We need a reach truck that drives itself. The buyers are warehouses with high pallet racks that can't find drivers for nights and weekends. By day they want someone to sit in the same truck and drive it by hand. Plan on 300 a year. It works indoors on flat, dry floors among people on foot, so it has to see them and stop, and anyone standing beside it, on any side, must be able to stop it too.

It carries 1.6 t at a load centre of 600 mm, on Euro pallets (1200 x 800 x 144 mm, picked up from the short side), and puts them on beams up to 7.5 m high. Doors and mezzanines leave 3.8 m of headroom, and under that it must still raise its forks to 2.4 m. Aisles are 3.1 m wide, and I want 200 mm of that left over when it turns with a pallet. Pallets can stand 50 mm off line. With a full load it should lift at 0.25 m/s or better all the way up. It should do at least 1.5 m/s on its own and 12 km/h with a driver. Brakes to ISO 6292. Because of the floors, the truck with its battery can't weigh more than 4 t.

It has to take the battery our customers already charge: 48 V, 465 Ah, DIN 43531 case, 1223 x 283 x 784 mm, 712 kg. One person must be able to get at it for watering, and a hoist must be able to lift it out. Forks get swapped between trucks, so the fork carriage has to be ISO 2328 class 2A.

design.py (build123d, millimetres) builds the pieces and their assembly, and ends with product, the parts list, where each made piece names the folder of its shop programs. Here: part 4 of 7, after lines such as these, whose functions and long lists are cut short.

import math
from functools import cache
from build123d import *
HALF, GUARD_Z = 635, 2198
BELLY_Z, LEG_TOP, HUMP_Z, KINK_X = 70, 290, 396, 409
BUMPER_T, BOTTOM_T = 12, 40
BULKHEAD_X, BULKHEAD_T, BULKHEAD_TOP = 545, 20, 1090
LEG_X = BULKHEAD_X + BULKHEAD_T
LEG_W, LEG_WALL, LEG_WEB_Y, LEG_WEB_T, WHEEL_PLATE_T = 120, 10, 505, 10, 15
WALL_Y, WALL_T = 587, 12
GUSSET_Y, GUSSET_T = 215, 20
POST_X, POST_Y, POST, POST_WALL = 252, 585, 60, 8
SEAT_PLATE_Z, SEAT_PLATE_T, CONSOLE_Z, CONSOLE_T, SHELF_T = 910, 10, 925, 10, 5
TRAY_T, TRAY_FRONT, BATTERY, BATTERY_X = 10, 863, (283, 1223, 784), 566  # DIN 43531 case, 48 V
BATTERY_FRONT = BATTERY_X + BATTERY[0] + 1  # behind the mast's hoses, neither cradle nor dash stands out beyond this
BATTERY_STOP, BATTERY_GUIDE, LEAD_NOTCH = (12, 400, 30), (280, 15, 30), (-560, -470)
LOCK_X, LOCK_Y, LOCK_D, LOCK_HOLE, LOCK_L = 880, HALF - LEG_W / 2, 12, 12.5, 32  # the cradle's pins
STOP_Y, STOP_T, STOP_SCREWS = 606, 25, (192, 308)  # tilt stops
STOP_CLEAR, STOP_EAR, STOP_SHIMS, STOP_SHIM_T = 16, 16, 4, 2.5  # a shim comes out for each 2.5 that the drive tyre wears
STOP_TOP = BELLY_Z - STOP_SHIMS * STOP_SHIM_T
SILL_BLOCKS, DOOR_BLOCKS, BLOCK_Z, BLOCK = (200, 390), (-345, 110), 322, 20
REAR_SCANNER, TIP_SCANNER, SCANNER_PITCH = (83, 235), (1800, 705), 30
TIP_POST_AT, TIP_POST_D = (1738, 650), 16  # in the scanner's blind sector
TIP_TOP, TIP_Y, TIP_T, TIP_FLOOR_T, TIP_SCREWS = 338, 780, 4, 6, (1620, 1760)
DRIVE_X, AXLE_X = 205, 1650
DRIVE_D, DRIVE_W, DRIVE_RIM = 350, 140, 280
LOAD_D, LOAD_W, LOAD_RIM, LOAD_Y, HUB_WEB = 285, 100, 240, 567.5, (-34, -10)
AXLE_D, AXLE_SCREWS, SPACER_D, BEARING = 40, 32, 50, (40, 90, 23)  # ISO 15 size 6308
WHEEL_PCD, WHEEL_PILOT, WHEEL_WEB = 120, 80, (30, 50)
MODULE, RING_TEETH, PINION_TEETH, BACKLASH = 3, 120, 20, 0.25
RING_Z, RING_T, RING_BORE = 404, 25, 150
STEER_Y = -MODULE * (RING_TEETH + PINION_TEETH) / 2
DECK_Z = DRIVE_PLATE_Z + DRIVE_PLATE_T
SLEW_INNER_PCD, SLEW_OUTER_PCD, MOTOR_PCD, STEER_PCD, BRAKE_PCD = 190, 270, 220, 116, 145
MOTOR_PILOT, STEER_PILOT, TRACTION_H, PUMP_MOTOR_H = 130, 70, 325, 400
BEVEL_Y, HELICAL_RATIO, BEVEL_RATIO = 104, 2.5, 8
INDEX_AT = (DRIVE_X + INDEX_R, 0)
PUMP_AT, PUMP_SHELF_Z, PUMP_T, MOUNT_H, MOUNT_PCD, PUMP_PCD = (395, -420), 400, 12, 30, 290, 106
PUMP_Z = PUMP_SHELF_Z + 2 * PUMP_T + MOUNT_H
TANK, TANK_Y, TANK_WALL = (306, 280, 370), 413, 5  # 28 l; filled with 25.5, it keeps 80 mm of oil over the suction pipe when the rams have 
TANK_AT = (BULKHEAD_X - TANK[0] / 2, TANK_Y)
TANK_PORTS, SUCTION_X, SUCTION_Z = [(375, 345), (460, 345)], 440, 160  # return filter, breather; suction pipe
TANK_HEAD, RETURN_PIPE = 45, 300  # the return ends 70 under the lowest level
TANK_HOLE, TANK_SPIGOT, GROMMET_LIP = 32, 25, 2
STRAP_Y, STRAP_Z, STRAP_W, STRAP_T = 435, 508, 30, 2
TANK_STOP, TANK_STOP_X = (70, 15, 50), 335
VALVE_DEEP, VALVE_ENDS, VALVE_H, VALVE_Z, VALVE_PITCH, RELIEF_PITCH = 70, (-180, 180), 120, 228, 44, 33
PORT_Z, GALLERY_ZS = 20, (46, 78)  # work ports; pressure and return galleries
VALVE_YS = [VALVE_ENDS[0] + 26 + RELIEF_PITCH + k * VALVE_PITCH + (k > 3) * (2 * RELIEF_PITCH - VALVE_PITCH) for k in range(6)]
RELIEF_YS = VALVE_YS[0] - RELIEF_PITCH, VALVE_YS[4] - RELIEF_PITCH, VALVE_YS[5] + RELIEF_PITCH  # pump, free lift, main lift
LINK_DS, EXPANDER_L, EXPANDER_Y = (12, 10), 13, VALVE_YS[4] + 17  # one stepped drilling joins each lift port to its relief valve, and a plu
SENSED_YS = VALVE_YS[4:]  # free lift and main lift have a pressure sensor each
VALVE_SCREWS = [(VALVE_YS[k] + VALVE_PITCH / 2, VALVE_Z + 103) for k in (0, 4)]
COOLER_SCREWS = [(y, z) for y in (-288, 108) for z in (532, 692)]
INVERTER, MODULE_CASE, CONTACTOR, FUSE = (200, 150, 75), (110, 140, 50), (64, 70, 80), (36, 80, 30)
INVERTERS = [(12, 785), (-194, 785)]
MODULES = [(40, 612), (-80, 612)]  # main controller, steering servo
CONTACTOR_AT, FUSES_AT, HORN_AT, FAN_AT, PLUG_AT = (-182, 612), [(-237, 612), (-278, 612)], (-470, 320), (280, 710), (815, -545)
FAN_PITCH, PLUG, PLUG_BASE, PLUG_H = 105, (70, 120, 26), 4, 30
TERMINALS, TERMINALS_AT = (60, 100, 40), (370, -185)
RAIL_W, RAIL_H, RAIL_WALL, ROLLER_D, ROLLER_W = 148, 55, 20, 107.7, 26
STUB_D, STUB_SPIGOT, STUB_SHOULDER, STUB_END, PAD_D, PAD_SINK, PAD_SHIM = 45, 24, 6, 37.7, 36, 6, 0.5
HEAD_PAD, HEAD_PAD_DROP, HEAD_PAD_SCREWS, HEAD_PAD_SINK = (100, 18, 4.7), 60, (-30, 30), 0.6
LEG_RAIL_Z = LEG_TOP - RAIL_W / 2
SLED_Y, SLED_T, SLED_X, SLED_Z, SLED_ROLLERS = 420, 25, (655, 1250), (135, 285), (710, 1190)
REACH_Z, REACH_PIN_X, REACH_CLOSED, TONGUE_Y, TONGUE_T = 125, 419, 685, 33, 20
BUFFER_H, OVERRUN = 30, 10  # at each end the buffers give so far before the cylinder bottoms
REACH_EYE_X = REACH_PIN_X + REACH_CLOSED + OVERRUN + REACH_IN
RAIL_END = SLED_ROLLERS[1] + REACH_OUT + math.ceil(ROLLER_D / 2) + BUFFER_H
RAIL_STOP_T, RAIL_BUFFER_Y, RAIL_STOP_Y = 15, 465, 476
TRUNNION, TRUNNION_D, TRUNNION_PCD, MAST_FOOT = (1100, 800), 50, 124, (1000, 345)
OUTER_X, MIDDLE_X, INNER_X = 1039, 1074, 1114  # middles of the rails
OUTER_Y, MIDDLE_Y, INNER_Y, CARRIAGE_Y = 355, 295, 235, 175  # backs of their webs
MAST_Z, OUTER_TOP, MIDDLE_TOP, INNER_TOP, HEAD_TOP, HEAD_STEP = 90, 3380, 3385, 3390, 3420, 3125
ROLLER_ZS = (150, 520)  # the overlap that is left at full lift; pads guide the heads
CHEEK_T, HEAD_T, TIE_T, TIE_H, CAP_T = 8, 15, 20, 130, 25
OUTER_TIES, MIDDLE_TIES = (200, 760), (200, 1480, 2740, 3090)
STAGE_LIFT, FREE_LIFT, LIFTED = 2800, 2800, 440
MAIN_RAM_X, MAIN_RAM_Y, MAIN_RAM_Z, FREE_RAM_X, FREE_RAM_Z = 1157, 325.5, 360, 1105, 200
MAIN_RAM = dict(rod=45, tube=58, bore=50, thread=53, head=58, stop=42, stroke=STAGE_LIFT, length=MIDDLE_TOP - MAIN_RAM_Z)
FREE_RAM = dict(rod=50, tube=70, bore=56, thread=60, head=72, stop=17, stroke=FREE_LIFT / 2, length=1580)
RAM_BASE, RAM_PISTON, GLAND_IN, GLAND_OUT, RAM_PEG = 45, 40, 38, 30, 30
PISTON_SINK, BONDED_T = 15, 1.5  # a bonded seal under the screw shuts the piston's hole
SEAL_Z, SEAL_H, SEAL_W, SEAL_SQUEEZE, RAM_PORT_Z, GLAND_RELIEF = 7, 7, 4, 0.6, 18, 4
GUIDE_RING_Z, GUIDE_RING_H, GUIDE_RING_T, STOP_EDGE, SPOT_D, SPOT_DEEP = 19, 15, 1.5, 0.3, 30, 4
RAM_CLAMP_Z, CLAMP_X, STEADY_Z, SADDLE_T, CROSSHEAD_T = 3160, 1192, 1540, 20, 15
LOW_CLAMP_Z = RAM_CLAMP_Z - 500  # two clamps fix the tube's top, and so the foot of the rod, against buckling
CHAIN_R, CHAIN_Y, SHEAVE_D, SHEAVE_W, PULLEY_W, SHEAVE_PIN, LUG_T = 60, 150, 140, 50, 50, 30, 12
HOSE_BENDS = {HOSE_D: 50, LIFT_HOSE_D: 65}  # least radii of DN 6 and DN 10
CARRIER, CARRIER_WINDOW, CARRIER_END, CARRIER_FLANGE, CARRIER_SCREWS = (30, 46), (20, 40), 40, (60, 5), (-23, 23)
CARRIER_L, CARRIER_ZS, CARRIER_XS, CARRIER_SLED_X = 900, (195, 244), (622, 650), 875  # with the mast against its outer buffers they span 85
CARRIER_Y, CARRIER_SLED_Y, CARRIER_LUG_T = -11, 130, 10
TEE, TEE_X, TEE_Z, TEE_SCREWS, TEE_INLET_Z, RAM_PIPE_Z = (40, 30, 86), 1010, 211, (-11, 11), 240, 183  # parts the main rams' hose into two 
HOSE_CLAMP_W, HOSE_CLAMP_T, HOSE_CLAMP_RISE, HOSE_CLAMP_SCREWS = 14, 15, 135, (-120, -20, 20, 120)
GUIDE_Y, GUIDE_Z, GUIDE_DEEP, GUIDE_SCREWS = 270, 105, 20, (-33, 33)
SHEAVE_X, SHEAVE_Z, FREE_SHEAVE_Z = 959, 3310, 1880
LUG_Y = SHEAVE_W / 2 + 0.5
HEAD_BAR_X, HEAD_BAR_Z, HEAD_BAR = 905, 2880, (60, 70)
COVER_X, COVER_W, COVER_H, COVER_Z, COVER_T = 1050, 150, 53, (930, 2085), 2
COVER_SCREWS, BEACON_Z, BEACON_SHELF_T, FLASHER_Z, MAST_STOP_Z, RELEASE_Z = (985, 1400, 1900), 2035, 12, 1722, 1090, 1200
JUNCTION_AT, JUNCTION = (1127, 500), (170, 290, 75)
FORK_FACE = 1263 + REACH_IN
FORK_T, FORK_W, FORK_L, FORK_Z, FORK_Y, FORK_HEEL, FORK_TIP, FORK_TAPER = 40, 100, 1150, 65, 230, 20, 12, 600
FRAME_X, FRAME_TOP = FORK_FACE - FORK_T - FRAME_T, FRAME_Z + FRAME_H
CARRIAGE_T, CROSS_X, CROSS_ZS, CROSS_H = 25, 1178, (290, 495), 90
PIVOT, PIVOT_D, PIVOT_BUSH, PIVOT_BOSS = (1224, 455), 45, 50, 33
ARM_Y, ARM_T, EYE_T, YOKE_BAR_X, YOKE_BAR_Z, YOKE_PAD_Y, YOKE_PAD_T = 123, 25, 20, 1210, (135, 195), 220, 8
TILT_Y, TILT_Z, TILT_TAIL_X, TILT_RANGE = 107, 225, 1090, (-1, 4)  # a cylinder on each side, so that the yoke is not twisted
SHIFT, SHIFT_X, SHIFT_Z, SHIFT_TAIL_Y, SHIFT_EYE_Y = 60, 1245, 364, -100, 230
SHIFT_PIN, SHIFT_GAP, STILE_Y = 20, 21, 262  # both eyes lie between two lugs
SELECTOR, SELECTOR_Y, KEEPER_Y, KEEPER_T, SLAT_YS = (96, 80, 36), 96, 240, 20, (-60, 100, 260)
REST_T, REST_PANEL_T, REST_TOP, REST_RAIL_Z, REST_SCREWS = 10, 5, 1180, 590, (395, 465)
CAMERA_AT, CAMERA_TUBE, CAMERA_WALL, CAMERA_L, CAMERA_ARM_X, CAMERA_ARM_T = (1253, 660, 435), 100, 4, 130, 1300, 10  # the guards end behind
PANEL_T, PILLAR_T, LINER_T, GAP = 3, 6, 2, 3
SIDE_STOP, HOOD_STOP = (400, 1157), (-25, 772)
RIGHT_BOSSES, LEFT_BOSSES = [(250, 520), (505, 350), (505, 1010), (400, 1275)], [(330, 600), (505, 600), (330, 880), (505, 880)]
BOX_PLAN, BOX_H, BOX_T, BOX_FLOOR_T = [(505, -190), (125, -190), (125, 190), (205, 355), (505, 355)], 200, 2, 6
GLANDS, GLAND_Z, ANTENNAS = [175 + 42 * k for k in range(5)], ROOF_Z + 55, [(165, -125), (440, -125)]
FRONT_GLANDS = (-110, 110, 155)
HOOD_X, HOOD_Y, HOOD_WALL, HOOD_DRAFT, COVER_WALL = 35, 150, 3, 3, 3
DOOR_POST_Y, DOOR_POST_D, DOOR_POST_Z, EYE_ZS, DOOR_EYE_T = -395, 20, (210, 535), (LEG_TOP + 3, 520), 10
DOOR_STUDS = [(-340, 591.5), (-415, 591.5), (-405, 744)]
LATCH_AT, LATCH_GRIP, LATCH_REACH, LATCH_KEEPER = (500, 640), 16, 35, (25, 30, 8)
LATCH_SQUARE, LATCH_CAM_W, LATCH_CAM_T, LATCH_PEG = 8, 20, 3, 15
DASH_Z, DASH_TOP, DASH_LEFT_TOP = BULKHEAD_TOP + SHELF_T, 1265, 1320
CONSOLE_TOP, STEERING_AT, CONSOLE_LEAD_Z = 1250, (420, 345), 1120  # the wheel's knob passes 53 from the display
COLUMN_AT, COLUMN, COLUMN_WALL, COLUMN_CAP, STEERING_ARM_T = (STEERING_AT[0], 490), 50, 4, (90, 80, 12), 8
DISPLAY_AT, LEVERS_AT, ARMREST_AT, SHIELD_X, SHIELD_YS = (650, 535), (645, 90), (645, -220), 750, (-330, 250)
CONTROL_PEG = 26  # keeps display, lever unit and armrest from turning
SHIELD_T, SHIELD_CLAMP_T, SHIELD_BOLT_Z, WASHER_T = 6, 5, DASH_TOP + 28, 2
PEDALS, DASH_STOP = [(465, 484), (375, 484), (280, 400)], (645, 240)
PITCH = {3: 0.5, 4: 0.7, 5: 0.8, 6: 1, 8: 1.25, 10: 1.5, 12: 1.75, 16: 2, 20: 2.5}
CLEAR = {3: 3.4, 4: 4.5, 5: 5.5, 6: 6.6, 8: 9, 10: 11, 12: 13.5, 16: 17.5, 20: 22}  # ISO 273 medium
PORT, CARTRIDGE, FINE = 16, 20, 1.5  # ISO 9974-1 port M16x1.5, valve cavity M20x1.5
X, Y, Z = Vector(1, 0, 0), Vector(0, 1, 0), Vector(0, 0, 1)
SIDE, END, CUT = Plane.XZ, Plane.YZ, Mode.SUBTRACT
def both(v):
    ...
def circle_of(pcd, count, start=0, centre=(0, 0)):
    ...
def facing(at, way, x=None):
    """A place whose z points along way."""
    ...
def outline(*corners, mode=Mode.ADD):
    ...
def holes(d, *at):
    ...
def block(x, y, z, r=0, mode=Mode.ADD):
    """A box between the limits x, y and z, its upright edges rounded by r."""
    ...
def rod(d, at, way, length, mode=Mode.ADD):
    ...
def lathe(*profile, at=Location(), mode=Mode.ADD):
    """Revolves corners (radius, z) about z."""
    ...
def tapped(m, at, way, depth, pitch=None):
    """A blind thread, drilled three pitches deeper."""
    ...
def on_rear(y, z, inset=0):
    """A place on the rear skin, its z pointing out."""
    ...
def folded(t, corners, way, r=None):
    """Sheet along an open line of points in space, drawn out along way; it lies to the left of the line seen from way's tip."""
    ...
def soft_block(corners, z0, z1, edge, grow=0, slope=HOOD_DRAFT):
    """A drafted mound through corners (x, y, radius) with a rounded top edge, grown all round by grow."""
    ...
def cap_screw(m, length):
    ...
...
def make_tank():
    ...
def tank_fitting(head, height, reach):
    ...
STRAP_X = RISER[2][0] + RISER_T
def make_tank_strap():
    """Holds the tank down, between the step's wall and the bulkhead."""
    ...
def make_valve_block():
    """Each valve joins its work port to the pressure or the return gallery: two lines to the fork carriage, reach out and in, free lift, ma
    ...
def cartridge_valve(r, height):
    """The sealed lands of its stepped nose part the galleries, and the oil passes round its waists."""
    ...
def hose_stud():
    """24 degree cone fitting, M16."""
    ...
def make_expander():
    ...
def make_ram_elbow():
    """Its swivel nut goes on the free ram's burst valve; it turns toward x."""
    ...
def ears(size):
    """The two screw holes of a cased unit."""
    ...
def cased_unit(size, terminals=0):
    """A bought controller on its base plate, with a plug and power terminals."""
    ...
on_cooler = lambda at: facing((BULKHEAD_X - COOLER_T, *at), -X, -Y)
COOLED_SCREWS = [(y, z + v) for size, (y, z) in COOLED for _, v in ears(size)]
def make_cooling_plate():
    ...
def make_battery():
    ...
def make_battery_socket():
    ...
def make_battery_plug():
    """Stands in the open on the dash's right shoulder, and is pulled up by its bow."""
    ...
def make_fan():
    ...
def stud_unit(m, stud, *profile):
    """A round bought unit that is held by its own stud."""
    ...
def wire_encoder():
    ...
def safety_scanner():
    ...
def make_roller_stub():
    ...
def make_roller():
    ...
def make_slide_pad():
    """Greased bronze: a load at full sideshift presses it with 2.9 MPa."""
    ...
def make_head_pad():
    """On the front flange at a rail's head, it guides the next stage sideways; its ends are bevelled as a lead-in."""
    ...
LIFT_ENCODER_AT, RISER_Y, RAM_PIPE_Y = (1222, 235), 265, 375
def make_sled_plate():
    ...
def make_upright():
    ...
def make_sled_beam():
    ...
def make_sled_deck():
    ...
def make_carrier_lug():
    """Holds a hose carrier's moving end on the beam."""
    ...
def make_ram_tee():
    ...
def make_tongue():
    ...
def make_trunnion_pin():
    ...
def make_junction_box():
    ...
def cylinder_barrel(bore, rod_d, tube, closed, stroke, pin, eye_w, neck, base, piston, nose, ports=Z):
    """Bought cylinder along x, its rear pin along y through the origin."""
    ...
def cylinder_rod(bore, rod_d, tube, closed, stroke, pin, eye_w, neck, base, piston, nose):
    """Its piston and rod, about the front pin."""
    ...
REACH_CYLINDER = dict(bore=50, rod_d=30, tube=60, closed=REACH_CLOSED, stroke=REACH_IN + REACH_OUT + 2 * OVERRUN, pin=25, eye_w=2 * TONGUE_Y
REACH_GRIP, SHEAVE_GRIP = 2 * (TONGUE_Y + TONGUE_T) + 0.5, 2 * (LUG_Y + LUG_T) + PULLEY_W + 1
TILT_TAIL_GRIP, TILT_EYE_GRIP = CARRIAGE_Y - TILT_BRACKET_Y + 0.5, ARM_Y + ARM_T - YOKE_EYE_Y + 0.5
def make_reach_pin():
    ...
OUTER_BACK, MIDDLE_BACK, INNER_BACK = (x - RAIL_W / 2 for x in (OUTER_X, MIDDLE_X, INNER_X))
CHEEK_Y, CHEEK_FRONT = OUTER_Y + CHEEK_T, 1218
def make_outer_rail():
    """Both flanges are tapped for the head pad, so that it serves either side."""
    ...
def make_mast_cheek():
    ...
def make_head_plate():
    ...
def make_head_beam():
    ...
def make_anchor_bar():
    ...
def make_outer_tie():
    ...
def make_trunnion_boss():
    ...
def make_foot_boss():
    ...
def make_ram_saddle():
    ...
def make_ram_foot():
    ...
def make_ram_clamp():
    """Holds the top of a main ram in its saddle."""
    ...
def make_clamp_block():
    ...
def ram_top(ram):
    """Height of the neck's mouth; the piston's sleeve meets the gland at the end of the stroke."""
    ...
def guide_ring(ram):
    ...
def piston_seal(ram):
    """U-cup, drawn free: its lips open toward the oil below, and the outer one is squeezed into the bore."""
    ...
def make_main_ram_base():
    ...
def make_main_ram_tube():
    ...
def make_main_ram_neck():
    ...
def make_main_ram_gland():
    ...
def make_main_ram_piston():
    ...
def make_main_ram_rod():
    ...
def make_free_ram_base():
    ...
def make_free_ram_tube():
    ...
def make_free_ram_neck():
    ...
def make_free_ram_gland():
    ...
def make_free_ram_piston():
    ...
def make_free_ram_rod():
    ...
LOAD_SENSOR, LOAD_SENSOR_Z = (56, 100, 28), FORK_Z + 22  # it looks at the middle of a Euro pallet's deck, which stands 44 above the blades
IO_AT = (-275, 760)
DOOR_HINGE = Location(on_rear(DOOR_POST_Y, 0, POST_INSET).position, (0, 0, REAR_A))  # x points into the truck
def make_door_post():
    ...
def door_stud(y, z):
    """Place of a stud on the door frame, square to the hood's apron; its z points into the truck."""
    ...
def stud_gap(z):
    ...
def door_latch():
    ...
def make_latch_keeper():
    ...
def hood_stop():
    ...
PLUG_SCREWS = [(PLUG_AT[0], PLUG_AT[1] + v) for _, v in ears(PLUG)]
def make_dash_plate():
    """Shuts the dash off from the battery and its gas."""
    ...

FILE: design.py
def make_steering_wheel():
    with BuildPart() as wheel:
        lathe((0, 12.2), (9.9, 12.2), (9.9, 23), (45, 23), (78, 34), (100, 28, 7), (100, 52, 9), (78, 50, 6), (60, 41, 20), (0, 41))
        lathe((0, 44), (8, 44), (8, 58), (20, 66, 5), (20, 86, 9), (0, 86), at=Pos(-58, -58, 0))
    return wheel.part


def make_lever_unit():
    with BuildPart() as unit:
        rod(20, (0, 0, 0), -Z, 14)
        rod(6.4, (CONTROL_PEG, 0, 0), -Z, 5)
        add(soft_block([(x, y, 25) for x, y in ((-62, -70), (62, -70), (62, 70), (-62, 70))], 0, 38, 14, slope=8))
        for k in range(4):
            lathe((0, 30), (4, 30), (4, 52), (9, 58), (9, 76, 5), (0, 76), at=Pos(-39 + 26 * k, 25, 0))
    return unit.part


def make_armrest():
    with BuildPart() as pad:
        rod(20, (0, 0, 0), -Z, 14)
        rod(6.4, (CONTROL_PEG, 0, 0), -Z, 5)
        add(soft_block([(x, y, 40) for x, y in ((-62, -190), (62, -190), (62, 190), (-62, 190))], 0, 42, 22, slope=5))
    return pad.part


def make_display():
    """Faces outward, +y."""
    with BuildPart() as display:
        with BuildSketch(SIDE.offset(-35)), Locations((-85, 80)):
            RectangleRounded(270, 112, 30)
        extrude(amount=70)
        fillet(display.edges().filter_by(Plane.XZ), 12)
        block((-160, -10), (33, 36), (50, 110), mode=CUT)  # screen
        block(both(35), both(22), (0, 30), 8)
        rod(6.4, (CONTROL_PEG, 0, 0), -Z, 5)
        rod(20, (0, 0, 0), -Z, 14)
    return display.part


def make_shield_post():
    """Takes the finger guard's load past the plastic dash, into the steel."""
    h = DASH_TOP - COVER_WALL - DASH_Z
    with BuildPart() as post:
        rod(25, (0, 0, 0), Z, h)
        tapped(8, (0, 0, h), -Z, 16)
    return post.part


def make_shield_clamp():
    with BuildPart() as angle:
        add(folded(SHIELD_CLAMP_T, [(0, -20, 45), (0, -20, 0), (-42, -20, 0)], Y * 40, SHIELD_CLAMP_T))
        rod(CLEAR[8], (-25, 0, 0), Z, SHIELD_CLAMP_T, mode=CUT)
        rod(CLEAR[8], (0, 0, SHIELD_BOLT_Z - DASH_TOP), -X, SHIELD_CLAMP_T, mode=CUT)
    return angle.part


def make_finger_guard():
    with BuildPart() as sheet:
        with BuildSketch(END.offset(SHIELD_X)):
            outline((-420, DASH_TOP + 6, 10), (370, DASH_TOP + 6, 10), (370, 1480, 40), (-420, 1560, 60))
            holes(CLEAR[8], *[(y, SHIELD_BOLT_Z) for y in SHIELD_YS])
        extrude(amount=SHIELD_T)
    return sheet.part


# ================================================================ Places
PIECES, COPIES = {}, {}


def fit(name, piece, *places):
    """The copies of a piece; the product's lists find them by name."""
    places = places or [Location()]
    copies = [place * piece for place in places]
    PIECES[name] = piece
    COPIES.update({f"{name}-{k + 1}": (place, copy) for k, (place, copy) in enumerate(zip(places, copies))})
    return copies


def pair(y, t, at=Location()):
    """A plate that is drawn from y = 0 to t, on the right and on the left, its inner face at y."""
    return [at * Pos(0, -y - t, 0), at * Pos(0, y, 0)]


def outward(x, y, z):
    return [facing((x, s * y, z), s * Y, -s * X) for s in both(1)]


def turned(x, y, z):
    """The left one as drawn; the right one turned about z."""
    return [Location((x, -y, z), (0, 0, 180)), Pos(x, y, z)]


def flipped(z, x=0, y=0):
    """The left one as drawn; the right one turned over."""
    return [Location((x, -y, z), (180, 0, 0)), Pos(x, y, z)]


def down(z, *at):
    return [Pos(x, y, z) for x, y in at]


def up(z, *at):
    return [facing((x, y, z), -Z) for x, y in at]


def on(places, *offsets):
    return [place * Pos(*offset) for place in places for offset in offsets]


def behind(places, depth):
    return [place * Location((0, 0, -depth), (180, 0, 0)) for place in places]


UNIT, LIFT = Pos(DRIVE_X, 0, 0), Pos(0, 0, LIFTED)
DRIVE_WHEEL = facing((DRIVE_X, 0, AXIS_Z), -Y, X)
LOAD_WHEELS, AXLES = outward(AXLE_X, LOAD_Y, LOAD_D / 2), outward(AXLE_X, HALF, LOAD_D / 2)
MOTOR, STEERING, PUMP = Pos(DRIVE_X, 0, DECK_Z), Pos(DRIVE_X, STEER_Y, DECK_Z), Location((*PUMP_AT, PUMP_Z), (0, 0, 180))
PINION_TURN = Rot(0, 0, 90 + 180 / PINION_TEETH)
STUBS = [*[p for x in SLED_ROLLERS for p in outward(x, SLED_Y + SLED_T, LEG_RAIL_Z)], *[p for z in ROLLER_ZS for p in outward(OUTER_X, MIDDLE_Y, z)],
         *[p for z in ROLLER_ZS for p in outward(MIDDLE_X, INNER_Y, z)], *[p for z in ROLLER_ZS for p in outward(INNER_X, CARRIAGE_Y, z + LIFTED)]]
MAIN_RAMS, FREE_RAMS = [Pos(MAIN_RAM_X, y, MAIN_RAM_Z) for y in both(MAIN_RAM_Y)], [Pos(FREE_RAM_X, 0, FREE_RAM_Z)]
PLUNGER = Pos(0, 0, LIFTED / 2)
FREE_RODS = [PLUNGER * FREE_RAMS[0]]
PISTON_SEATS = behind(MAIN_RAMS + FREE_RODS, -RAM_BASE - PISTON_SINK)
SHEAVES = [*outward(SHEAVE_X, CHAIN_Y, SHEAVE_Z), PLUNGER * facing((FREE_RAM_X, 0, FREE_SHEAVE_Z), -Y)]
SHEAVE_PINS, PULLEYS = on(SHEAVES, (0, 0, LUG_Y + LUG_T)), {1: "Hose pulley 1", 2: "Lift pulley", 3: "Hose pulley 2"}
ANCHORS = [*[Pos(SHEAVE_X + CHAIN_R, y, FREE_RAM_Z) for y in both(CHAIN_Y)], Pos(FREE_RAM_X - CHAIN_R, 0, STEADY_Z + CAP_T), LIFT * Pos(FREE_RAM_X + CHAIN_R, 0, CROSS_ZS[0] + CAP_T)]
HOSE_CLAMP, GUIDES = (INNER_BACK - HOSE_CLAMP_W, 0, FREE_RAM_Z + HOSE_CLAMP_RISE), [Pos(OUTER_BACK - TIE_T, y, OUTER_TIES[1] + GUIDE_Z) for y in both(GUIDE_Y)]
HEAD_ANCHORS = [Pos(SHEAVE_X - CHAIN_R, y, HEAD_BAR_Z + HEAD_BAR[1]) for y in both(CHAIN_Y)]
ANCHOR_BACKS = behind(HEAD_ANCHORS, HEAD_BAR[1]) + behind(ANCHORS, CAP_T)
LEG_RAILS = [facing((LEG_X, s * LEG_WEB_Y, LEG_RAIL_Z), X, s * Z) for s in both(1)]
RAIL_STOPS = on(LEG_RAILS, (0, 0, RAIL_END - LEG_X))
SHIFT_LUGS = [LIFT * Pos(0, 0, SHIFT_Z + z) for z in (-SHIFT_GAP / 2 - LUG_T, SHIFT_GAP / 2)]
SHIFT_PINS = on(SHIFT_LUGS[1:], *[(SHIFT_X, y, LUG_T) for y in (SHIFT_TAIL_Y, SHIFT_EYE_Y)])
REACH_PINS = [facing((x, -TONGUE_Y - TONGUE_T, REACH_Z), -Y) for x in (REACH_PIN_X, REACH_EYE_X)]
TAIL_PINS, EYE_PINS = outward(TILT_TAIL_X, CARRIAGE_Y, TILT_Z + LIFTED), outward(PIVOT[0], ARM_Y + ARM_T, TILT_Z + LIFTED)
COVERS, TRUNNIONS = outward(COVER_X, CHEEK_Y, 0), outward(TRUNNION[0], SLED_Y, TRUNNION[1])
BEACON_SHELVES = turned(COVER_X, CHEEK_Y + COVER_H, BEACON_Z)
MAST_FLASHERS = on(COVERS, (0, FLASHER_Z, COVER_H))
YOKE_PADS = [LIFT * facing((FRAME_X, y, sum(YOKE_BAR_Z) / 2), X, Y) for y in both(YOKE_PAD_Y)]
CAMERAS = [LIFT * facing((CAMERA_AT[0], y, CAMERA_AT[2]), X, Y) for y in both(CAMERA_AT[1])]
UPPER_HOOKS = [LIFT * Pos(FORK_FACE - FORK_T, y, FRAME_TOP) for y in both(FORK_Y)]
SELECTORS = [LIFT * facing((CROSS_X, SELECTOR_Y, CROSS_ZS[0] + CROSS_H / 2), -X, -Y)]
LOAD_SENSORS = [LIFT * Location((FORK_FACE - FORK_T, 0, LOAD_SENSOR_Z), (0, 90, 0))]
IO_MODULES = [LIFT * facing((FORK_FACE - 2 * REST_PANEL_T, *IO_AT), -X, -Y)]
ENCODERS = [facing((LEG_X, *REACH_ENCODER_AT), X, Y), facing((LIFT_ENCODER_AT[0], SLED_T - SLED_Y, LIFT_ENCODER_AT[1]), Y, Z)]
SCANNERS = [Pos(x, s * y, BELLY_Z) for x, y in (REAR_SCANNER, TIP_SCANNER) for s in both(1)]
STOPS = [*outward(SIDE_STOP[0], HALF + LINER_T, SIDE_STOP[1]), hood_stop(), tip_stop(-1), tip_stop(1), *on(COVERS, (0, MAST_STOP_Z, COVER_H)), Pos(*DASH_STOP, DASH_TOP)]
STOP_PANELS = [PANEL_T + LINER_T, PANEL_T + LINER_T, HOOD_WALL, TIP_T, TIP_T, COVER_T, COVER_T, COVER_WALL]
BOSSES = [facing((x, s * (WALL_Y + WALL_T), z), s * Y) for s, spots in ((-1, RIGHT_BOSSES), (1, LEFT_BOSSES)) for x, z in spots]
BOX_GLANDS = [*[facing((x, BOX_PLAN[0][1], GLAND_Z), -Y) for x in GLANDS], *[facing((BOX_PLAN[0][0], y, GLAND_Z), X) for y in FRONT_GLANDS]]
CONTROLS = [Pos(*LEVERS_AT, DASH_TOP), Pos(*ARMREST_AT, DASH_TOP), Pos(*DISPLAY_AT, DASH_LEFT_TOP), Pos(*STEERING_AT, CONSOLE_TOP + STEERING_ARM_T)]
SHIELD_CLAMPS = [Pos(SHIELD_X, y, DASH_TOP) for y in SHIELD_YS]
SHIELD_SCREWS = [*on(SHIELD_CLAMPS, (-25, 0, SHIELD_CLAMP_T)), *[facing((SHIELD_X + SHIELD_T + WASHER_T, y, SHIELD_BOLT_Z), X) for y in SHIELD_YS]]
FAN = facing((FAN_AT[0], -WALL_Y, FAN_AT[1]), Y, X)
PLUG_Z = DASH_Z + COVER_WALL
VALVE_MIDDLE, VALVE_TOP = BULKHEAD_X - VALVE_DEEP / 2, VALVE_Z + VALVE_H
P_RIGHT, P_LEFT, T_RIGHT, T_LEFT = (facing((VALVE_MIDDLE, y, VALVE_Z + z), s * Y) for z in GALLERY_ZS for s, y in zip(both(1), VALVE_ENDS))
TANK_TOP = BOTTOM_TOP + TANK[2]
TANK_GROMMETS = [*[Pos(x, y, TANK_TOP) for x, y in TANK_PORTS], facing((SUCTION_X, TANK_AT[1] - TANK[1] / 2, SUCTION_Z), -Y)]
TANK_FITTINGS = on(TANK_GROMMETS, (0, 0, GROMMET_LIP))
LINK_MOUTH = facing((VALVE_MIDDLE, VALVE_ENDS[1], VALVE_Z + PORT_Z), Y)
FREE_RAM_PORT = facing((FREE_RAM_X - FREE_RAM["tube"] / 2 + SPOT_DEEP, 0, FREE_RAM_Z + RAM_PORT_Z), -X, Y)
HEAD_PADS = [facing((x + RAIL_TAPS[1], s * (y - RAIL_H), top - HEAD_PAD_DROP), -s * Y, Z) for x, y, top in ((OUTER_X, OUTER_Y, OUTER_TOP), (MIDDLE_X, MIDDLE_Y, MIDDLE_TOP)) for s in both(1)]
CARRIER_LUGS = [Location((CARRIER_SLED_X, s * (CARRIER_SLED_Y + CARRIER_LUG_T / 2), z), (90 - 90 * s, 0, 0)) for s, z in zip(both(1), CARRIER_ZS)]
CARRIER_ENDS = [*[facing((x, CARRIER_Y - s * CARRIER_LUG_T / 2, z), -s * Y, X) for s, x, z in zip(both(1), CARRIER_XS, CARRIER_ZS)],
                *[facing((CARRIER_SLED_X, s * CARRIER_SLED_Y, z), -s * Y, X) for s, z in zip(both(1), CARRIER_ZS)]]
RAM_TEE = facing((TEE_X, SLED_Y - SLED_T, TEE_Z), -Y, X)
STUD_FEET = [door_stud(y, z) for y, z in DOOR_STUDS]
STUD_SEATS = [at * Pos(0, 0, stud_gap(z) - 0.1) for at, (_, z) in zip(STUD_FEET, DOOR_STUDS)]
ear_screws = lambda places, size: on(places, *[(x, y, 5) for x, y in ears(size)])


# ================================================================ Helpers of the product's lists
S355, S450, S235, C45 = "structural steel S355", "structural steel S450", "mild steel S235", "steel C45"
BLACK, GRAPHITE, ORANGE, SILVER = "#1b1c1f paint", "#30343a paint", "#f4611c paint", "#8b8f94 paint"
HANDS = ("right", "left")
TRIM, DARK, AMBER = "#3b3e44 plastic", "#202124 plastic", "#ffa412 plastic"


def every(names):
    """Copies by name: "Roller" is all of them, "Roller 1-4" and "Roller 5" are some."""
    found = []
    for name in names.split(", "):
        piece, _, numbers = name.rpartition(" ")
        if numbers[0].isdigit():
            first, _, last = numbers.partition("-")
            found += [f"{piece}-{k}" for k in range(int(first), int(last or first) + 1)]
        else:
            found += [copy for copy in COPIES if copy.rpartition("-")[0] == name]
    return found


def one(name):
    return every(name)[0]


def made(material, finish, names, **more):
    return {name: {"folder": name.lower().replace(" ", "_"), "material": material, "finish": finish, **more} for name in names.split(", ")}


def bought(what, material, finish, grams, *threads, **more):
    return {"bought": what, "material": material, "finish": finish, "grams": grams, **({"threads": sum(threads, [])} if threads else {}), **more}


def thread(male, m, at, way, depth, pitch=None):
    return [{"male": male, "d": m, "pitch": pitch or PITCH[m], "from": list(at), "to": list(Vector(at) + way * depth)}]


def taps(m, spots, z, way, depth):
    return sum((thread(False, m, (x, y, z), way, depth) for x, y in spots), [])


def stud(m, length, pitch=None):
    return thread(True, m, (0, 0, 0), -Z, length, pitch)


@cache
def extent(copy):
    box = COPIES[copy][1].bounding_box(optimal=False)
    return list(zip(box.min, box.max))


def joined(kind, these, those):
    """Joins each of these to each of those that it lies against."""
    meet = lambda a, b: all(p[0] < q[1] + 0.5 and q[0] < p[1] + 0.5 for p, q in zip(extent(a), extent(b)))
    return [[a, b, kind] for a in every(these) for b in every(those) if meet(a, b)]


def hinge(name, on_body, moves, at, axis, **more):
    return {"name": name, "type": "hinge", "on": on_body, "moves": moves, "at": list(at), "axis": list(axis), **more}


def slide(name, on_body, moves, at, axis, low, high):
    return {"name": name, "type": "slide", "on": on_body, "moves": moves, "at": list(at), "axis": list(axis), "range": [low, high]}


def drive(joint, by, rated, peak, speed, **more):
    return {"joint": joint, "by": every(by), "rated": rated, "peak": peak, "speed": speed, **more}


def cable(d, finish, *way):
    """way: corners (x, y, z) or (x, y, z, bend radius); a body's name stands before the corners that it carries."""
    body, corners = "chassis", []
    for item in way:
        if isinstance(item, str):
            body = item
        else:
            corners.append((body, Vector(item[:3]), item[3] if len(item) > 3 else 3.1 * d))
    legs = [b[1] - a[1] for a, b in zip(corners, corners[1:])]
    through = [(corners[0][0], corners[0][1], legs[0])]
    for (body, at, r), u, v in zip(corners[1:], legs, legs[1:]):
        cut = min(r * math.tan(math.radians(u.get_angle(v)) / 2), (at - through[-1][1]).length, v.length)
        through += [(body, at - u.normalized() * cut, u), (body, at + v.normalized() * cut, v)]
    through.append((corners[-1][0], corners[-1][1], legs[-1]))
    kept = [b for a, b in zip([None] + through, through) if not a or (b[1] - a[1]).length > 1]
    return {"d": d, "finish": finish, "through": [[body, [round(v, 1) for v in at], [round(v, 3) for v in heading.normalized()]] for body, at, heading in kept]}


def over(body, x, y, z, r=CHAIN_R):
    """Up the back of a sheave at (x, z) and down its front."""
    return body, (x - r, y, z + r, r), (x + r, y, z + r, r)


def hose(d, *way):
    """A cable whose corners have the hose's least radius, unless they say otherwise."""
    return cable(d, "black rubber", *[c if isinstance(c, str) or len(c) > 3 else (*c, HOSE_BENDS[d]) for c in way])


def carried(k, z):
    """The way through the lower (0) or upper (1) hose carrier, at height z, from one end link to the other."""
    start, end = (at * Pos(0, 0, CARRIER_END) for at in CARRIER_ENDS[k::2])
    (x0, y0, _), (x1, y1, _), s = start.position, end.position, 1 - 2 * k
    r = (x1 - x0) / 2
    tip = (y0 + y1) / 2 + s * ((CARRIER_L - math.pi * r) / 2 + r)
    return (x0, tip, z, r), "reach carriage", (x1, tip, z, r)


SIDEWAYS, INSIDE_OUT, ALONG, AGAINST = "from its own side", "from the middle", "from its own +z", "from its own -z"


def put(names, way=None, travel=100):
    """Steps for copies that come the same way, or each its own way."""
    steps = {}
    for copy in every(names):
        flank = Y * math.copysign(1, sum(extent(copy)[1]))
        axis = Plane(COPIES[copy][0]).z_dir
        line = {SIDEWAYS: flank, INSIDE_OUT: -flank, ALONG: axis, AGAINST: -axis}[way] if isinstance(way, str) else way
        line = tuple(round(v, 4) + 0 for v in line.normalized()) if way else None
        steps.setdefault((copy.rpartition("-")[0], line), {"put": [], **({"from": list(line), "travel": travel} if way else {})})["put"].append(copy)
    return list(steps.values())


def screw(names, *then):
    """Screws, nuts and studs go in along their axes; then: the rest of the way out, where there is no room in line."""
    steps = [step for name in names.split(", ") for step in put(name, ALONG, math.ceil(PIECES[one(name).rpartition("-")[0]].bounding_box().size.Z))]
    return [step for s in steps for copy in s["put"] for step in [{"put": [copy], "path": [list(Vector(s["from"]) * s["travel"]), *map(list, then)]}]] if then else steps


def unit(names, way=None, travel=100):
    """The parts of a bought unit go in together."""
    return [{"put": every(names), **({"from": list(way), "travel": travel} if way else {})}]


def moved(names, *path):
    """Comes in by several straight moves, given from its place outward."""
    return [{"put": every(names), "path": [list(move) for move in path]}]


def group(name, steps, *path):
    """Is built aside, then comes in by moves that are given from its place outward."""
    return [{"group": name, "steps": steps}, {"put": [f"@{name}"], **({"path": [list(move) for move in path]} if path else {})}]


if __name__ == "__main__":
    assembly = Compound(children=[
        *fit("Bulkhead", make_bulkhead()),  # Bulkhead
        *fit("Bottom plate", make_bottom_plate(), *flipped(BELLY_Z + BOTTOM_T / 2)),  # Bottom plate
        *fit("Right corner", make_right_corner()),  # Right corner
        *fit("Left corner", make_left_corner()),  # Left corner
        *fit("Rear plate", make_rear_plate()),  # Rear plate
        *fit("Scanner lip", make_scanner_lip()),  # Scanner lip
        *fit("Right wall", make_right_wall()),  # Right wall
        *fit("Left wall", make_left_wall()),  # Left wall
        *fit("Post", make_post(), Pos(POST_X, POST_Y, BOTTOM_TOP)),  # Post
        *fit("Post cap", make_post_cap()),  # Post cap
        *fit("Grab handle", make_grab_handle(), Pos(POST_X - POST / 2, POST_Y, 0)),  # Grab handle
        *fit("Gusset", make_gusset(), *pair(GUSSET_Y, GUSSET_T)),  # Gusset
        *fit("Drive plate", make_drive_plate()),  # Drive plate
        *fit("Riser", make_riser()),  # Riser
        *fit("Step", make_step()),  # Step
        *fit("Panel block", make_panel_block(), *[on_rear(y, BLOCK_Z, PANEL_T + 0.05) for y in SILL_BLOCKS], *[on_rear(y, BLOCK_Z, PANEL_T + LINER_T + 0.05) for y in DOOR_BLOCKS]),  # Panel block
        *fit("Ledge", make_ledge(), *FLOOR_LEDGES, *SEAT_LEDGES),  # Ledge
        *fit("Console plate", make_console_plate()),  # Console plate
        *fit("Steering column", make_steering_column(), Pos(*COLUMN_AT, CONSOLE_Z + CONSOLE_T)),  # Steering column
        *fit("Column cap", make_column_cap()),  # Column cap
        *fit("Door post", make_door_post(), DOOR_HINGE * Pos(0, 0, DOOR_POST_Z[0])),  # Door post
        *fit("Latch keeper", make_latch_keeper(), facing((BULKHEAD_X, (door_latch() * Pos(0, LATCH_CAM_W / 2, -LATCH_GRIP)).position.Y, LATCH_AT[1]), Y, X)),  # Latch keeper
        *fit("Carrier bracket", make_carrier_bracket(), Pos(0, CARRIER_Y, 0)),  # Carrier bracket
        *fit("Dash plate", make_dash_plate()),  # Dash plate
        *fit("Pump shelf", make_pump_shelf()),  # Pump shelf
        *fit("Battery tray", make_battery_tray()),  # Battery tray
        *fit("Cylinder lug", make_cylinder_lug(), *pair(TONGUE_Y, TONGUE_T)),  # Cylinder lug
        *fit("Leg tube", make_leg_tube(), *[facing((LEG_X, y, (BELLY_Z + LEG_TOP) / 2), X, Z) for y in both(HALF - LEG_W / 2)]),  # Leg tube
        *fit("Leg web", make_leg_web(), *pair(LEG_WEB_Y, LEG_WEB_T)),  # Leg web
        *fit("Leg rail", make_leg_rail(), *LEG_RAILS),  # Leg rail
        *fit("Rail stop", make_rail_stop(), *RAIL_STOPS),  # Rail stop
        *fit("Rail stop screw", cap_screw(8, 30), *on(RAIL_STOPS, *[(x, LEG_WEB_Y - RAIL_STOP_Y, RAIL_STOP_T) for x in RAIL_TAPS])),  # Rail stop screw
        *fit("Wheel plate", make_wheel_plate(), *pair(HALF - WHEEL_PLATE_T, WHEEL_PLATE_T)),  # Wheel plate
        *fit("Leg nose", make_leg_nose(), *pair(LEG_WEB_Y, HALF - LEG_WEB_Y)),  # Leg nose
        *fit("Tilt stop", make_tilt_stop(), *[Pos(0, y, 0) for y in both(STOP_Y)]),  # Tilt stop
        *fit("Stop shim", make_stop_shim(), *[p for k in range(STOP_SHIMS) for p in flipped(BELLY_Z - (k + 0.5) * STOP_SHIM_T, 0, STOP_Y)]),  # Stop shim
        *fit("Tilt stop bolt", cap_screw(12, 45), *up(STOP_TOP - STOP_EAR, *[(x, y) for y in both(STOP_Y) for x in STOP_SCREWS])),  # Tilt stop bolt
        *fit("Right tip roof", make_right_tip_roof()),  # Right tip roof
        *fit("Left tip roof", make_left_tip_roof()),  # Left tip roof
        *fit("Right tip wall", make_right_tip_wall()),  # Right tip wall
        *fit("Left tip wall", make_left_tip_wall()),  # Left tip wall
        *fit("Tip floor", make_tip_floor(), *flipped(BELLY_Z - TIP_FLOOR_T / 2)),  # Tip floor
        *fit("Tip post", make_tip_post(), *[Pos(TIP_POST_AT[0], y, BELLY_Z) for y in both(TIP_POST_AT[1])]),  # Tip post
        *fit("Tip screw", button_screw(8, 16), *down(TIP_TOP, *[(x, y) for y in both(HALF - WHEEL_PLATE_T / 2) for x in TIP_SCREWS])),  # Tip screw
        *fit("Safety scanner", safety_scanner(), *SCANNERS),  # Safety scanner
        *fit("Rear scanner screw", button_screw(6, 20), *behind(on(SCANNERS[:2], *[(0, v, 0) for v in both(SCANNER_PITCH)]), BUMPER_T)),  # Rear scanner screw
        *fit("Tip scanner screw", button_screw(6, 16), *behind(on(SCANNERS[2:], *[(0, v, 0) for v in both(SCANNER_PITCH)]), TIP_FLOOR_T)),  # Tip scanner screw
        *fit("Load hub", make_load_hub(), *LOAD_WHEELS),  # Load hub
        *fit("Load tyre", tyre(LOAD_D, LOAD_RIM, LOAD_W), *LOAD_WHEELS),  # Load tyre
        *fit("Wheel bearing outer", ring(65.1, BEARING[1], BEARING[2]), *on(LOAD_WHEELS, (0, 0, -LOAD_W / 2), (0, 0, LOAD_W / 2 - BEARING[2]))),  # Wheel bearing outer
        *fit("Wheel bearing inner", ring(BEARING[0], 65, BEARING[2]), *on(LOAD_WHEELS, (0, 0, -LOAD_W / 2), (0, 0, LOAD_W / 2 - BEARING[2]))),  # Wheel bearing inner
        *fit("Wheel shim", ring(AXLE_D + 0.2, 50, 2.4), *on(LOAD_WHEELS, (0, 0, -LOAD_W / 2 - 2.4), (0, 0, LOAD_W / 2))),  # Wheel shim
        *fit("Wheel spacer", make_wheel_spacer(), *LOAD_WHEELS),  # Wheel spacer
        *fit("Wheel brake", make_wheel_brake(), *LOAD_WHEELS),  # Wheel brake
        *fit("Disc carrier", make_disc_carrier(), *LOAD_WHEELS),  # Disc carrier
        *fit("Disc carrier bolt", cap_screw(10, 40), *behind(on(LOAD_WHEELS, *[(x, y, 0) for x, y in BRAKE_SCREWS]), -HUB_WEB[0])),  # Disc carrier bolt
        *fit("Wheel brake bolt", cap_screw(10, 30), *on(AXLES, *[(x, y, 0) for x, y in BRAKE_SCREWS])),  # Wheel brake bolt
        *fit("Load axle", make_load_axle(), *AXLES),  # Load axle
        *fit("Axle screw", cap_screw(8, 20), *on(AXLES, *[(x, 0, 8) for x in both(AXLE_SCREWS)])),  # Axle screw
        *fit("Gearbox", make_gearbox(), UNIT),  # Gearbox
        *fit("Gearbox output", make_gearbox_output(), DRIVE_WHEEL),  # Gearbox output
        *fit("Gearbox bevel shaft", make_gearbox_bevel_shaft(), UNIT * Pos(0, BEVEL_Y, 0)),  # Gearbox bevel shaft
        *fit("Gearbox input", make_gearbox_input(), UNIT),  # Gearbox input
        *fit("Wheel centre", make_wheel_centre(), DRIVE_WHEEL),  # Wheel centre
        *fit("Drive tyre", tyre(DRIVE_D, DRIVE_RIM, DRIVE_W), DRIVE_WHEEL),  # Drive tyre
        *fit("Wheel bolt", cap_screw(12, 40), *on([DRIVE_WHEEL], *[(x, y, WHEEL_WEB[1]) for x, y in circle_of(WHEEL_PCD, 6)])),  # Wheel bolt
        *fit("Ring gear", make_ring_gear(), UNIT * Pos(0, 0, RING_Z)),  # Ring gear
        *fit("Slewing ring inner", make_slew_inner(), UNIT * Pos(0, 0, RING_Z + RING_T)),  # Slewing ring inner
        *fit("Slewing ring outer", make_slew_outer(), UNIT * Pos(0, 0, RING_Z + RING_T)),  # Slewing ring outer
        *fit("Ring gear bolt", cap_screw(10, 65), *down(RING_Z + RING_T + 23, *circle_of(SLEW_INNER_PCD, 8, 22.5, (DRIVE_X, 0)))),  # Ring gear bolt
        *fit("Slewing ring bolt", cap_screw(10, 40), *down(DECK_Z, *circle_of(SLEW_OUTER_PCD, 8, 22.5, (DRIVE_X, 0)))),  # Slewing ring bolt
        *fit("Traction motor", motor_frame(TRACTION_H), MOTOR),  # Traction motor
        *fit("Traction cowl", motor_cowl(), MOTOR * Pos(0, 0, TRACTION_H)),  # Traction cowl
        *fit("Traction rotor", make_traction_rotor(), MOTOR),  # Traction rotor
        *fit("Traction motor bolt", cap_screw(10, 35), *on([MOTOR], *[(x, y, 15) for x, y in circle_of(MOTOR_PCD, 4, 45)])),  # Traction motor bolt
        *fit("Brake", make_brake(), MOTOR * Pos(0, 0, TRACTION_H)),  # Brake
        *fit("Brake bolt", cap_screw(8, 80), *on([MOTOR], *[(x, y, TRACTION_H + 66) for x, y in circle_of(BRAKE_PCD, 3, 60)])),  # Brake bolt
        *fit("Steering motor", make_steering_motor(), STEERING),  # Steering motor
        *fit("Steering shaft", make_steering_shaft(), STEERING * PINION_TURN),  # Steering shaft
        *fit("Steering pinion", make_steering_pinion(), Pos(DRIVE_X, STEER_Y, PINION_Z) * PINION_TURN),  # Steering pinion
        *fit("Pinion circlip", circlip(20), *behind([Pos(DRIVE_X, STEER_Y, PINION_Z)], 0)),  # Pinion circlip
        *fit("Steering motor screw", cap_screw(6, 25), *on([STEERING], *[(x, y, 10) for x, y in circle_of(STEER_PCD, 4, 45)])),  # Steering motor screw

        *fit("Index switch", barrel_sensor(), Pos(*INDEX_AT, DECK_Z)),  # Index switch
        *fit("Rubber mount", rubber_mount(), *down(PUMP_SHELF_Z + PUMP_T, *MOUNTS)),  # Rubber mount
        *fit("Lower mount screw", cap_screw(8, 20), *up(PUMP_SHELF_Z, *MOUNTS)),  # Lower mount screw
        *fit("Upper mount screw", cap_screw(8, 20), *down(PUMP_Z, *MOUNTS)),  # Upper mount screw
        *fit("Pump plate", make_pump_plate(), Pos(*PUMP_AT, PUMP_Z)),  # Pump plate
        *fit("Pump motor", motor_frame(PUMP_MOTOR_H, circle_of(PUMP_PCD, 2)), PUMP),  # Pump motor
        *fit("Pump cowl", motor_cowl(), PUMP * Pos(0, 0, PUMP_MOTOR_H)),  # Pump cowl
        *fit("Pump rotor", make_pump_rotor(), PUMP),  # Pump rotor
        *fit("Pump motor bolt", cap_screw(10, 25), *on([PUMP], *[(x, y, 15) for x, y in circle_of(MOTOR_PCD, 4, 45)])),  # Pump motor bolt
        *fit("Pump", make_pump(), PUMP * Pos(0, 0, -8)),  # Pump
        *fit("Pump bolt", cap_screw(10, 30), *behind(on([PUMP], *[(x, y, 0) for x, y in circle_of(PUMP_PCD, 2)]), 22)),  # Pump bolt
        *fit("Tank", make_tank(), Pos(*TANK_AT, BOTTOM_TOP + TANK[2] / 2)),  # Tank
        *fit("Tank grommet", grommet(TANK_HOLE, TANK_SPIGOT - 1, TANK_WALL), *TANK_GROMMETS),  # Tank grommet
        *fit("Suction pipe", tank_fitting(38, 30, 90), TANK_FITTINGS[2]),  # Suction pipe
        *fit("Breather", tank_fitting(48, TANK_HEAD, 20), TANK_FITTINGS[1]),  # Breather
        *fit("Oil filter", tank_fitting(80, TANK_HEAD, RETURN_PIPE), TANK_FITTINGS[0]),  # Oil filter
        *fit("Tank strap", make_tank_strap(), Pos(0, STRAP_Y - STRAP_W / 2, 0)),  # Tank strap
        *fit("Tank stop", make_tank_stop(), *pair(TANK[1] / 2 + 1, TANK_STOP[1], Pos(TANK_STOP_X, TANK_AT[1], BOTTOM_TOP))),  # Tank stop
        *fit("Strap screw", cap_screw(8, 16), facing((BULKHEAD_X - STRAP_T, STRAP_Y, STRAP_Z), -X)),  # Strap screw
        *fit("Riser screw", cap_screw(6, 6), facing((STRAP_X + STRAP_T, STRAP_Y, STRAP_Z), X)),  # Riser screw
        *fit("Valve block", make_valve_block(), Pos(BULKHEAD_X, 0, VALVE_Z)),  # Valve block
        *fit("Cartridge valve", cartridge_valve(20, 76), *[Pos(VALVE_MIDDLE, y, VALVE_TOP) for y in VALVE_YS]),  # Cartridge valve
        *fit("Relief valve", cartridge_valve(11, 55), Pos(VALVE_MIDDLE, RELIEF_YS[0], VALVE_TOP)),  # Relief valve
        *fit("Free lift relief", cartridge_valve(11, 55), Pos(VALVE_MIDDLE, RELIEF_YS[1], VALVE_TOP)),  # Free lift relief
        *fit("Main lift relief", cartridge_valve(11, 55), Pos(VALVE_MIDDLE, RELIEF_YS[2], VALVE_TOP)),  # Main lift relief
        *fit("Expander plug", make_expander(), LINK_MOUTH * Pos(0, 0, EXPANDER_Y - VALVE_ENDS[1])),  # Expander plug
        *fit("Port plug", stud_unit(PORT, 12, (10.5, 0), (10.5, 3)), P_LEFT, T_RIGHT, LINK_MOUTH),  # Port plug
        *fit("Pressure sensor", stud_unit(PORT, 11, (10.5, 0), (10.5, 34), (6, 36), (6, 45)), *up(VALVE_Z, *[(VALVE_MIDDLE, y) for y in SENSED_YS])),  # Pressure sensor
        *fit("Hose stud", hose_stud(), *[facing((BULKHEAD_X, y, VALVE_Z + PORT_Z), X) for y in VALVE_YS], T_LEFT),  # Hose stud
        *fit("Check valve", hose_stud(), P_RIGHT),  # Check valve
        *fit("Valve block bolt", cap_screw(10, 85), *[facing((BULKHEAD_X - VALVE_DEEP, y, z), -X) for y, z in VALVE_SCREWS]),  # Valve block bolt
        *fit("Cooling plate", make_cooling_plate()),  # Cooling plate
        *fit("Cooling plate screw", cap_screw(8, 25), *map(on_cooler, COOLER_SCREWS)),  # Cooling plate screw
        *fit("Inverter", cased_unit(INVERTER, 5), *map(on_cooler, INVERTERS)),  # Inverter
        *fit("Main controller", cased_unit(MODULE_CASE), on_cooler(MODULES[0])),  # Main controller
        *fit("Steering servo", cased_unit(MODULE_CASE, 2), on_cooler(MODULES[1])),  # Steering servo
        *fit("Contactor", cased_unit(CONTACTOR, 2), on_cooler(CONTACTOR_AT)),  # Contactor
        *fit("Main fuse", cased_unit(FUSE, 2), on_cooler(FUSES_AT[0])),  # Main fuse
        *fit("Branch fuses", cased_unit(FUSE, 2), on_cooler(FUSES_AT[1])),  # Branch fuses
        *fit("Controller screw", cap_screw(5, 12), *on(list(map(on_cooler, COOLED_SCREWS)), (0, 0, 5))),  # Controller screw
        *fit("Safety terminals", cased_unit(TERMINALS), Pos(*TERMINALS_AT, DECK_Z)),  # Safety terminals
        *fit("Terminal screw", cap_screw(5, 12), *ear_screws([Pos(*TERMINALS_AT, DECK_Z)], TERMINALS)),  # Terminal screw
        *fit("Horn", stud_unit(8, 14, (12, 0), (12, 10), (40, 16), (40, 38), (30, 42)), facing((BULKHEAD_X, *HORN_AT), -X)),  # Horn
        *fit("Fan", make_fan(), FAN),  # Fan
        *fit("Fan screw", cap_screw(4, 35), *on([FAN], *[(x, y, 25) for x, y in circle_of(FAN_PITCH * math.sqrt(2), 4, 45)])),  # Fan screw
        *fit("Battery", make_battery(), Pos(BATTERY_X, 0, LEG_TOP + TRAY_T)),  # Battery
        *fit("Battery stop", make_battery_stop(), Pos(BATTERY_FRONT, 0, LEG_TOP + TRAY_T)),  # Battery stop
        *fit("Lock pin", make_lock_pin(), *down(LEG_TOP + TRAY_T, *[(LOCK_X, y) for y in both(LOCK_Y)])),  # Lock pin
        *fit("Battery guide", make_battery_guide(), *pair(BATTERY[1] / 2 + 1.5, BATTERY_GUIDE[1], Pos(LEG_X, 0, LEG_TOP + TRAY_T))),  # Battery guide
        *fit("Battery socket", make_battery_socket(), Pos(*PLUG_AT, PLUG_Z)),  # Battery socket
        *fit("Battery plug", make_battery_plug(), Pos(*PLUG_AT, PLUG_Z + PLUG[2])),  # Battery plug
        *fit("Plug screw", cap_screw(5, 12), *down(PLUG_Z + PLUG_BASE, *PLUG_SCREWS)),  # Plug screw
        *fit("Reach buffer", stud_unit(10, 14, (19, 0), (19, BUFFER_H - 4), (15, BUFFER_H)), *[facing((LEG_X, y, LEG_RAIL_Z), X) for y in both(SLED_Y + 5)], *[facing((RAIL_END, y, LEG_RAIL_Z), -X) for y in both(RAIL_BUFFER_Y)]),  # Reach buffer
        *fit("Wire encoder", wire_encoder(), *ENCODERS),  # Wire encoder
        *fit("Encoder screw", cap_screw(6, 16), *on(ENCODERS, *[(x, 0, 5) for x in both(36)])),  # Encoder screw
        *fit("Reach cylinder", cylinder_barrel(**REACH_CYLINDER), Pos(REACH_PIN_X, 0, REACH_Z)),  # Reach cylinder
        *fit("Reach rod", cylinder_rod(**REACH_CYLINDER), Pos(REACH_EYE_X, 0, REACH_Z)),  # Reach rod
        *fit("Reach pin", make_reach_pin(), *REACH_PINS),  # Reach pin
        *fit("Pin circlip", circlip(25), *behind(REACH_PINS, REACH_GRIP), *behind(TAIL_PINS, TILT_TAIL_GRIP), *behind(EYE_PINS, TILT_EYE_GRIP)),  # Pin circlip
        *fit("Sled plate", make_sled_plate(), *pair(SLED_Y, SLED_T)),  # Sled plate
        *fit("Upright", make_upright(), *pair(SLED_Y - SLED_T, SLED_T)),  # Upright
        *fit("Sled beam", make_sled_beam()),  # Sled beam
        *fit("Sled deck", make_sled_deck()),  # Sled deck
        *fit("Tongue", make_tongue(), *pair(TONGUE_Y, TONGUE_T)),  # Tongue
        *fit("Carrier lug", make_carrier_lug(), *CARRIER_LUGS),  # Carrier lug
        *fit("Carrier end", make_carrier_end(), *CARRIER_ENDS),  # Carrier end
        *fit("Carrier screw", button_screw(5, 12), *on(CARRIER_ENDS, *[(x, 0, CARRIER_FLANGE[1]) for x in CARRIER_SCREWS])),  # Carrier screw
        *fit("Ram tee", make_ram_tee(), RAM_TEE),  # Ram tee
        *fit("Tee screw", cap_screw(6, 40), *on([RAM_TEE], *[(x, 0, TEE[1]) for x in TEE_SCREWS])),  # Tee screw
        *fit("Junction box", make_junction_box(), facing((JUNCTION_AT[0], -SLED_Y, JUNCTION_AT[1]), -Y, X)),  # Junction box
        *fit("Junction screw", cap_screw(6, 35), *[facing((JUNCTION_AT[0], SLED_T - SLED_Y, JUNCTION_AT[1] + v), Y) for v in both(110)]),  # Junction screw
        *fit("Roller stub", make_roller_stub(), *STUBS),  # Roller stub
        *fit("Roller", make_roller(), *on(STUBS, (0, 0, STUB_SHOULDER))),  # Roller
        *fit("Roller circlip", circlip(STUB_D), *on(STUBS, (0, 0, STUB_SHOULDER + ROLLER_W + 0.05))),  # Roller circlip
        *fit("Slide pad", make_slide_pad(), *on(STUBS, (0, 0, STUB_END - PAD_SINK + PAD_SHIM))),  # Slide pad
        *fit("Pad shim", ring(25, 35, PAD_SHIM), *on(STUBS, (0, 0, STUB_END - PAD_SINK))),  # Pad shim
        *fit("Head pad", make_head_pad(), *HEAD_PADS),  # Head pad
        *fit("Head pad screw", sunk_screw(4, 12), *on(HEAD_PADS, *[(x, 0, HEAD_PAD[2] - HEAD_PAD_SINK) for x in HEAD_PAD_SCREWS])),  # Head pad screw
        *fit("Trunnion pin", make_trunnion_pin(), *TRUNNIONS),  # Trunnion pin
        *fit("Trunnion bolt", cap_screw(12, 35), *on(TRUNNIONS, *[(x, y, 15) for x, y in circle_of(TRUNNION_PCD, 4, 45)])),  # Trunnion bolt
        *fit("Mast foot bolt", hex_bolt(20, 50), *outward(MAST_FOOT[0], SLED_Y, MAST_FOOT[1])),  # Mast foot bolt
        *fit("Outer rail", make_outer_rail(), Pos(OUTER_X, -OUTER_Y, MAST_Z), Location((OUTER_X, OUTER_Y, MAST_Z), (0, 0, 180))),  # Outer rail
        *fit("Outer tie", make_outer_tie(), *[Pos(OUTER_BACK, 0, z) for z in OUTER_TIES]),  # Outer tie
        *fit("Mast cheek", make_mast_cheek(), *pair(OUTER_Y, CHEEK_T)),  # Mast cheek
        *fit("Head plate", make_head_plate(), *pair(OUTER_Y, HEAD_T)),  # Head plate
        *fit("Head beam", make_head_beam()),  # Head beam
        *fit("Anchor bar", make_anchor_bar(), Pos(HEAD_BAR_X, 0, HEAD_BAR_Z)),  # Anchor bar
        *fit("Trunnion boss", make_trunnion_boss(), *outward(TRUNNION[0], CHEEK_Y, TRUNNION[1])),  # Trunnion boss
        *fit("Foot boss", make_foot_boss(), *outward(MAST_FOOT[0], CHEEK_Y, MAST_FOOT[1])),  # Foot boss
        *fit("Ram foot", make_ram_foot(), *flipped(MAIN_RAM_Z - CAP_T / 2, MAIN_RAM_X, MAIN_RAM_Y)),  # Ram foot
        *fit("Ram saddle", make_ram_saddle(), *[p for z in (RAM_CLAMP_Z, LOW_CLAMP_Z) for p in flipped(z, MAIN_RAM_X, MAIN_RAM_Y)]),  # Ram saddle
        *fit("Ram clamp", make_ram_clamp(), *[p for z in (RAM_CLAMP_Z, LOW_CLAMP_Z) for p in flipped(z, MAIN_RAM_X, MAIN_RAM_Y)]),  # Ram clamp
        *fit("Clamp block", make_clamp_block(), *[facing((CLAMP_X, s * (OUTER_Y + HEAD_T), RAM_CLAMP_Z), s * Y, X) for s in both(1)]),  # Clamp block
        *fit("Clamp screw", cap_screw(8, 40), *outward(CLAMP_X, OUTER_Y + HEAD_T + 15, RAM_CLAMP_Z)),  # Clamp screw
        *fit("Low clamp screw", button_screw(8, 16), *outward(CLAMP_X, CHEEK_Y, LOW_CLAMP_Z)),  # Low clamp screw
        *fit("Main ram base", make_main_ram_base(), *MAIN_RAMS),  # Main ram base
        *fit("Main ram tube", make_main_ram_tube(), *on(MAIN_RAMS, (0, 0, RAM_BASE - 8))),  # Main ram tube
        *fit("Main ram neck", make_main_ram_neck(), *on(MAIN_RAMS, (0, 0, ram_top(MAIN_RAM)))),  # Main ram neck
        *fit("Main ram gland", make_main_ram_gland(), *on(MAIN_RAMS, (0, 0, ram_top(MAIN_RAM)))),  # Main ram gland
        *fit("Main rod wiper", ring(MAIN_RAM["rod"], MAIN_RAM["rod"] + 2 * SEAL_W, SEAL_H), *on(MAIN_RAMS, (0, 0, ram_top(MAIN_RAM) + GLAND_OUT - SEAL_H))),  # Main rod wiper
        *fit("Main piston seal", piston_seal(MAIN_RAM), *on(MAIN_RAMS, (0, 0, RAM_BASE + SEAL_Z + 0.5))),  # Main piston seal
        *fit("Main guide ring", guide_ring(MAIN_RAM), *on(MAIN_RAMS, (0, 0, RAM_BASE + GUIDE_RING_Z + 0.1))),  # Main guide ring
        *fit("Main ram piston", make_main_ram_piston(), *on(MAIN_RAMS, (0, 0, RAM_BASE))),  # Main ram piston
        *fit("Main ram rod", make_main_ram_rod(), *on(MAIN_RAMS, (0, 0, RAM_BASE + RAM_PISTON))),  # Main ram rod
        *fit("Free ram base", make_free_ram_base(), FREE_RAMS[0] * Rot(0, 0, 90)),  # Free ram base
        *fit("Free ram tube", make_free_ram_tube(), *on(FREE_RAMS, (0, 0, RAM_BASE - 8))),  # Free ram tube
        *fit("Free ram neck", make_free_ram_neck(), *on(FREE_RAMS, (0, 0, ram_top(FREE_RAM)))),  # Free ram neck
        *fit("Free ram gland", make_free_ram_gland(), *on(FREE_RAMS, (0, 0, ram_top(FREE_RAM)))),  # Free ram gland
        *fit("Free rod wiper", ring(FREE_RAM["rod"], FREE_RAM["rod"] + 2 * SEAL_W, SEAL_H), *on(FREE_RAMS, (0, 0, ram_top(FREE_RAM) + GLAND_OUT - SEAL_H))),  # Free rod wiper
        *fit("Free piston seal", piston_seal(FREE_RAM), *on(FREE_RODS, (0, 0, RAM_BASE + SEAL_Z + 0.5))),  # Free piston seal
        *fit("Free guide ring", guide_ring(FREE_RAM), *on(FREE_RODS, (0, 0, RAM_BASE + GUIDE_RING_Z + 0.1))),  # Free guide ring
        *fit("Free ram piston", make_free_ram_piston(), *on(FREE_RODS, (0, 0, RAM_BASE))),  # Free ram piston
        *fit("Free ram rod", make_free_ram_rod(), *on(FREE_RODS, (0, 0, RAM_BASE + RAM_PISTON))),  # Free ram rod
        *fit("Piston screw", cap_screw(12, 45), *on(PISTON_SEATS, (0, 0, BONDED_T))),  # Piston screw
        *fit("Bonded seal", ring(12.7, 18, BONDED_T), *PISTON_SEATS),  # Bonded seal
        *fit("Burst valve", hose_stud(), *behind(MAIN_RAMS, CAP_T + 5), FREE_RAM_PORT),  # Burst valve
        *fit("Ram elbow", make_ram_elbow(), FREE_RAM_PORT),  # Ram elbow
        *fit("Union nut", nut(16, 12), *behind(MAIN_RAMS, CAP_T + 15)),  # Union nut
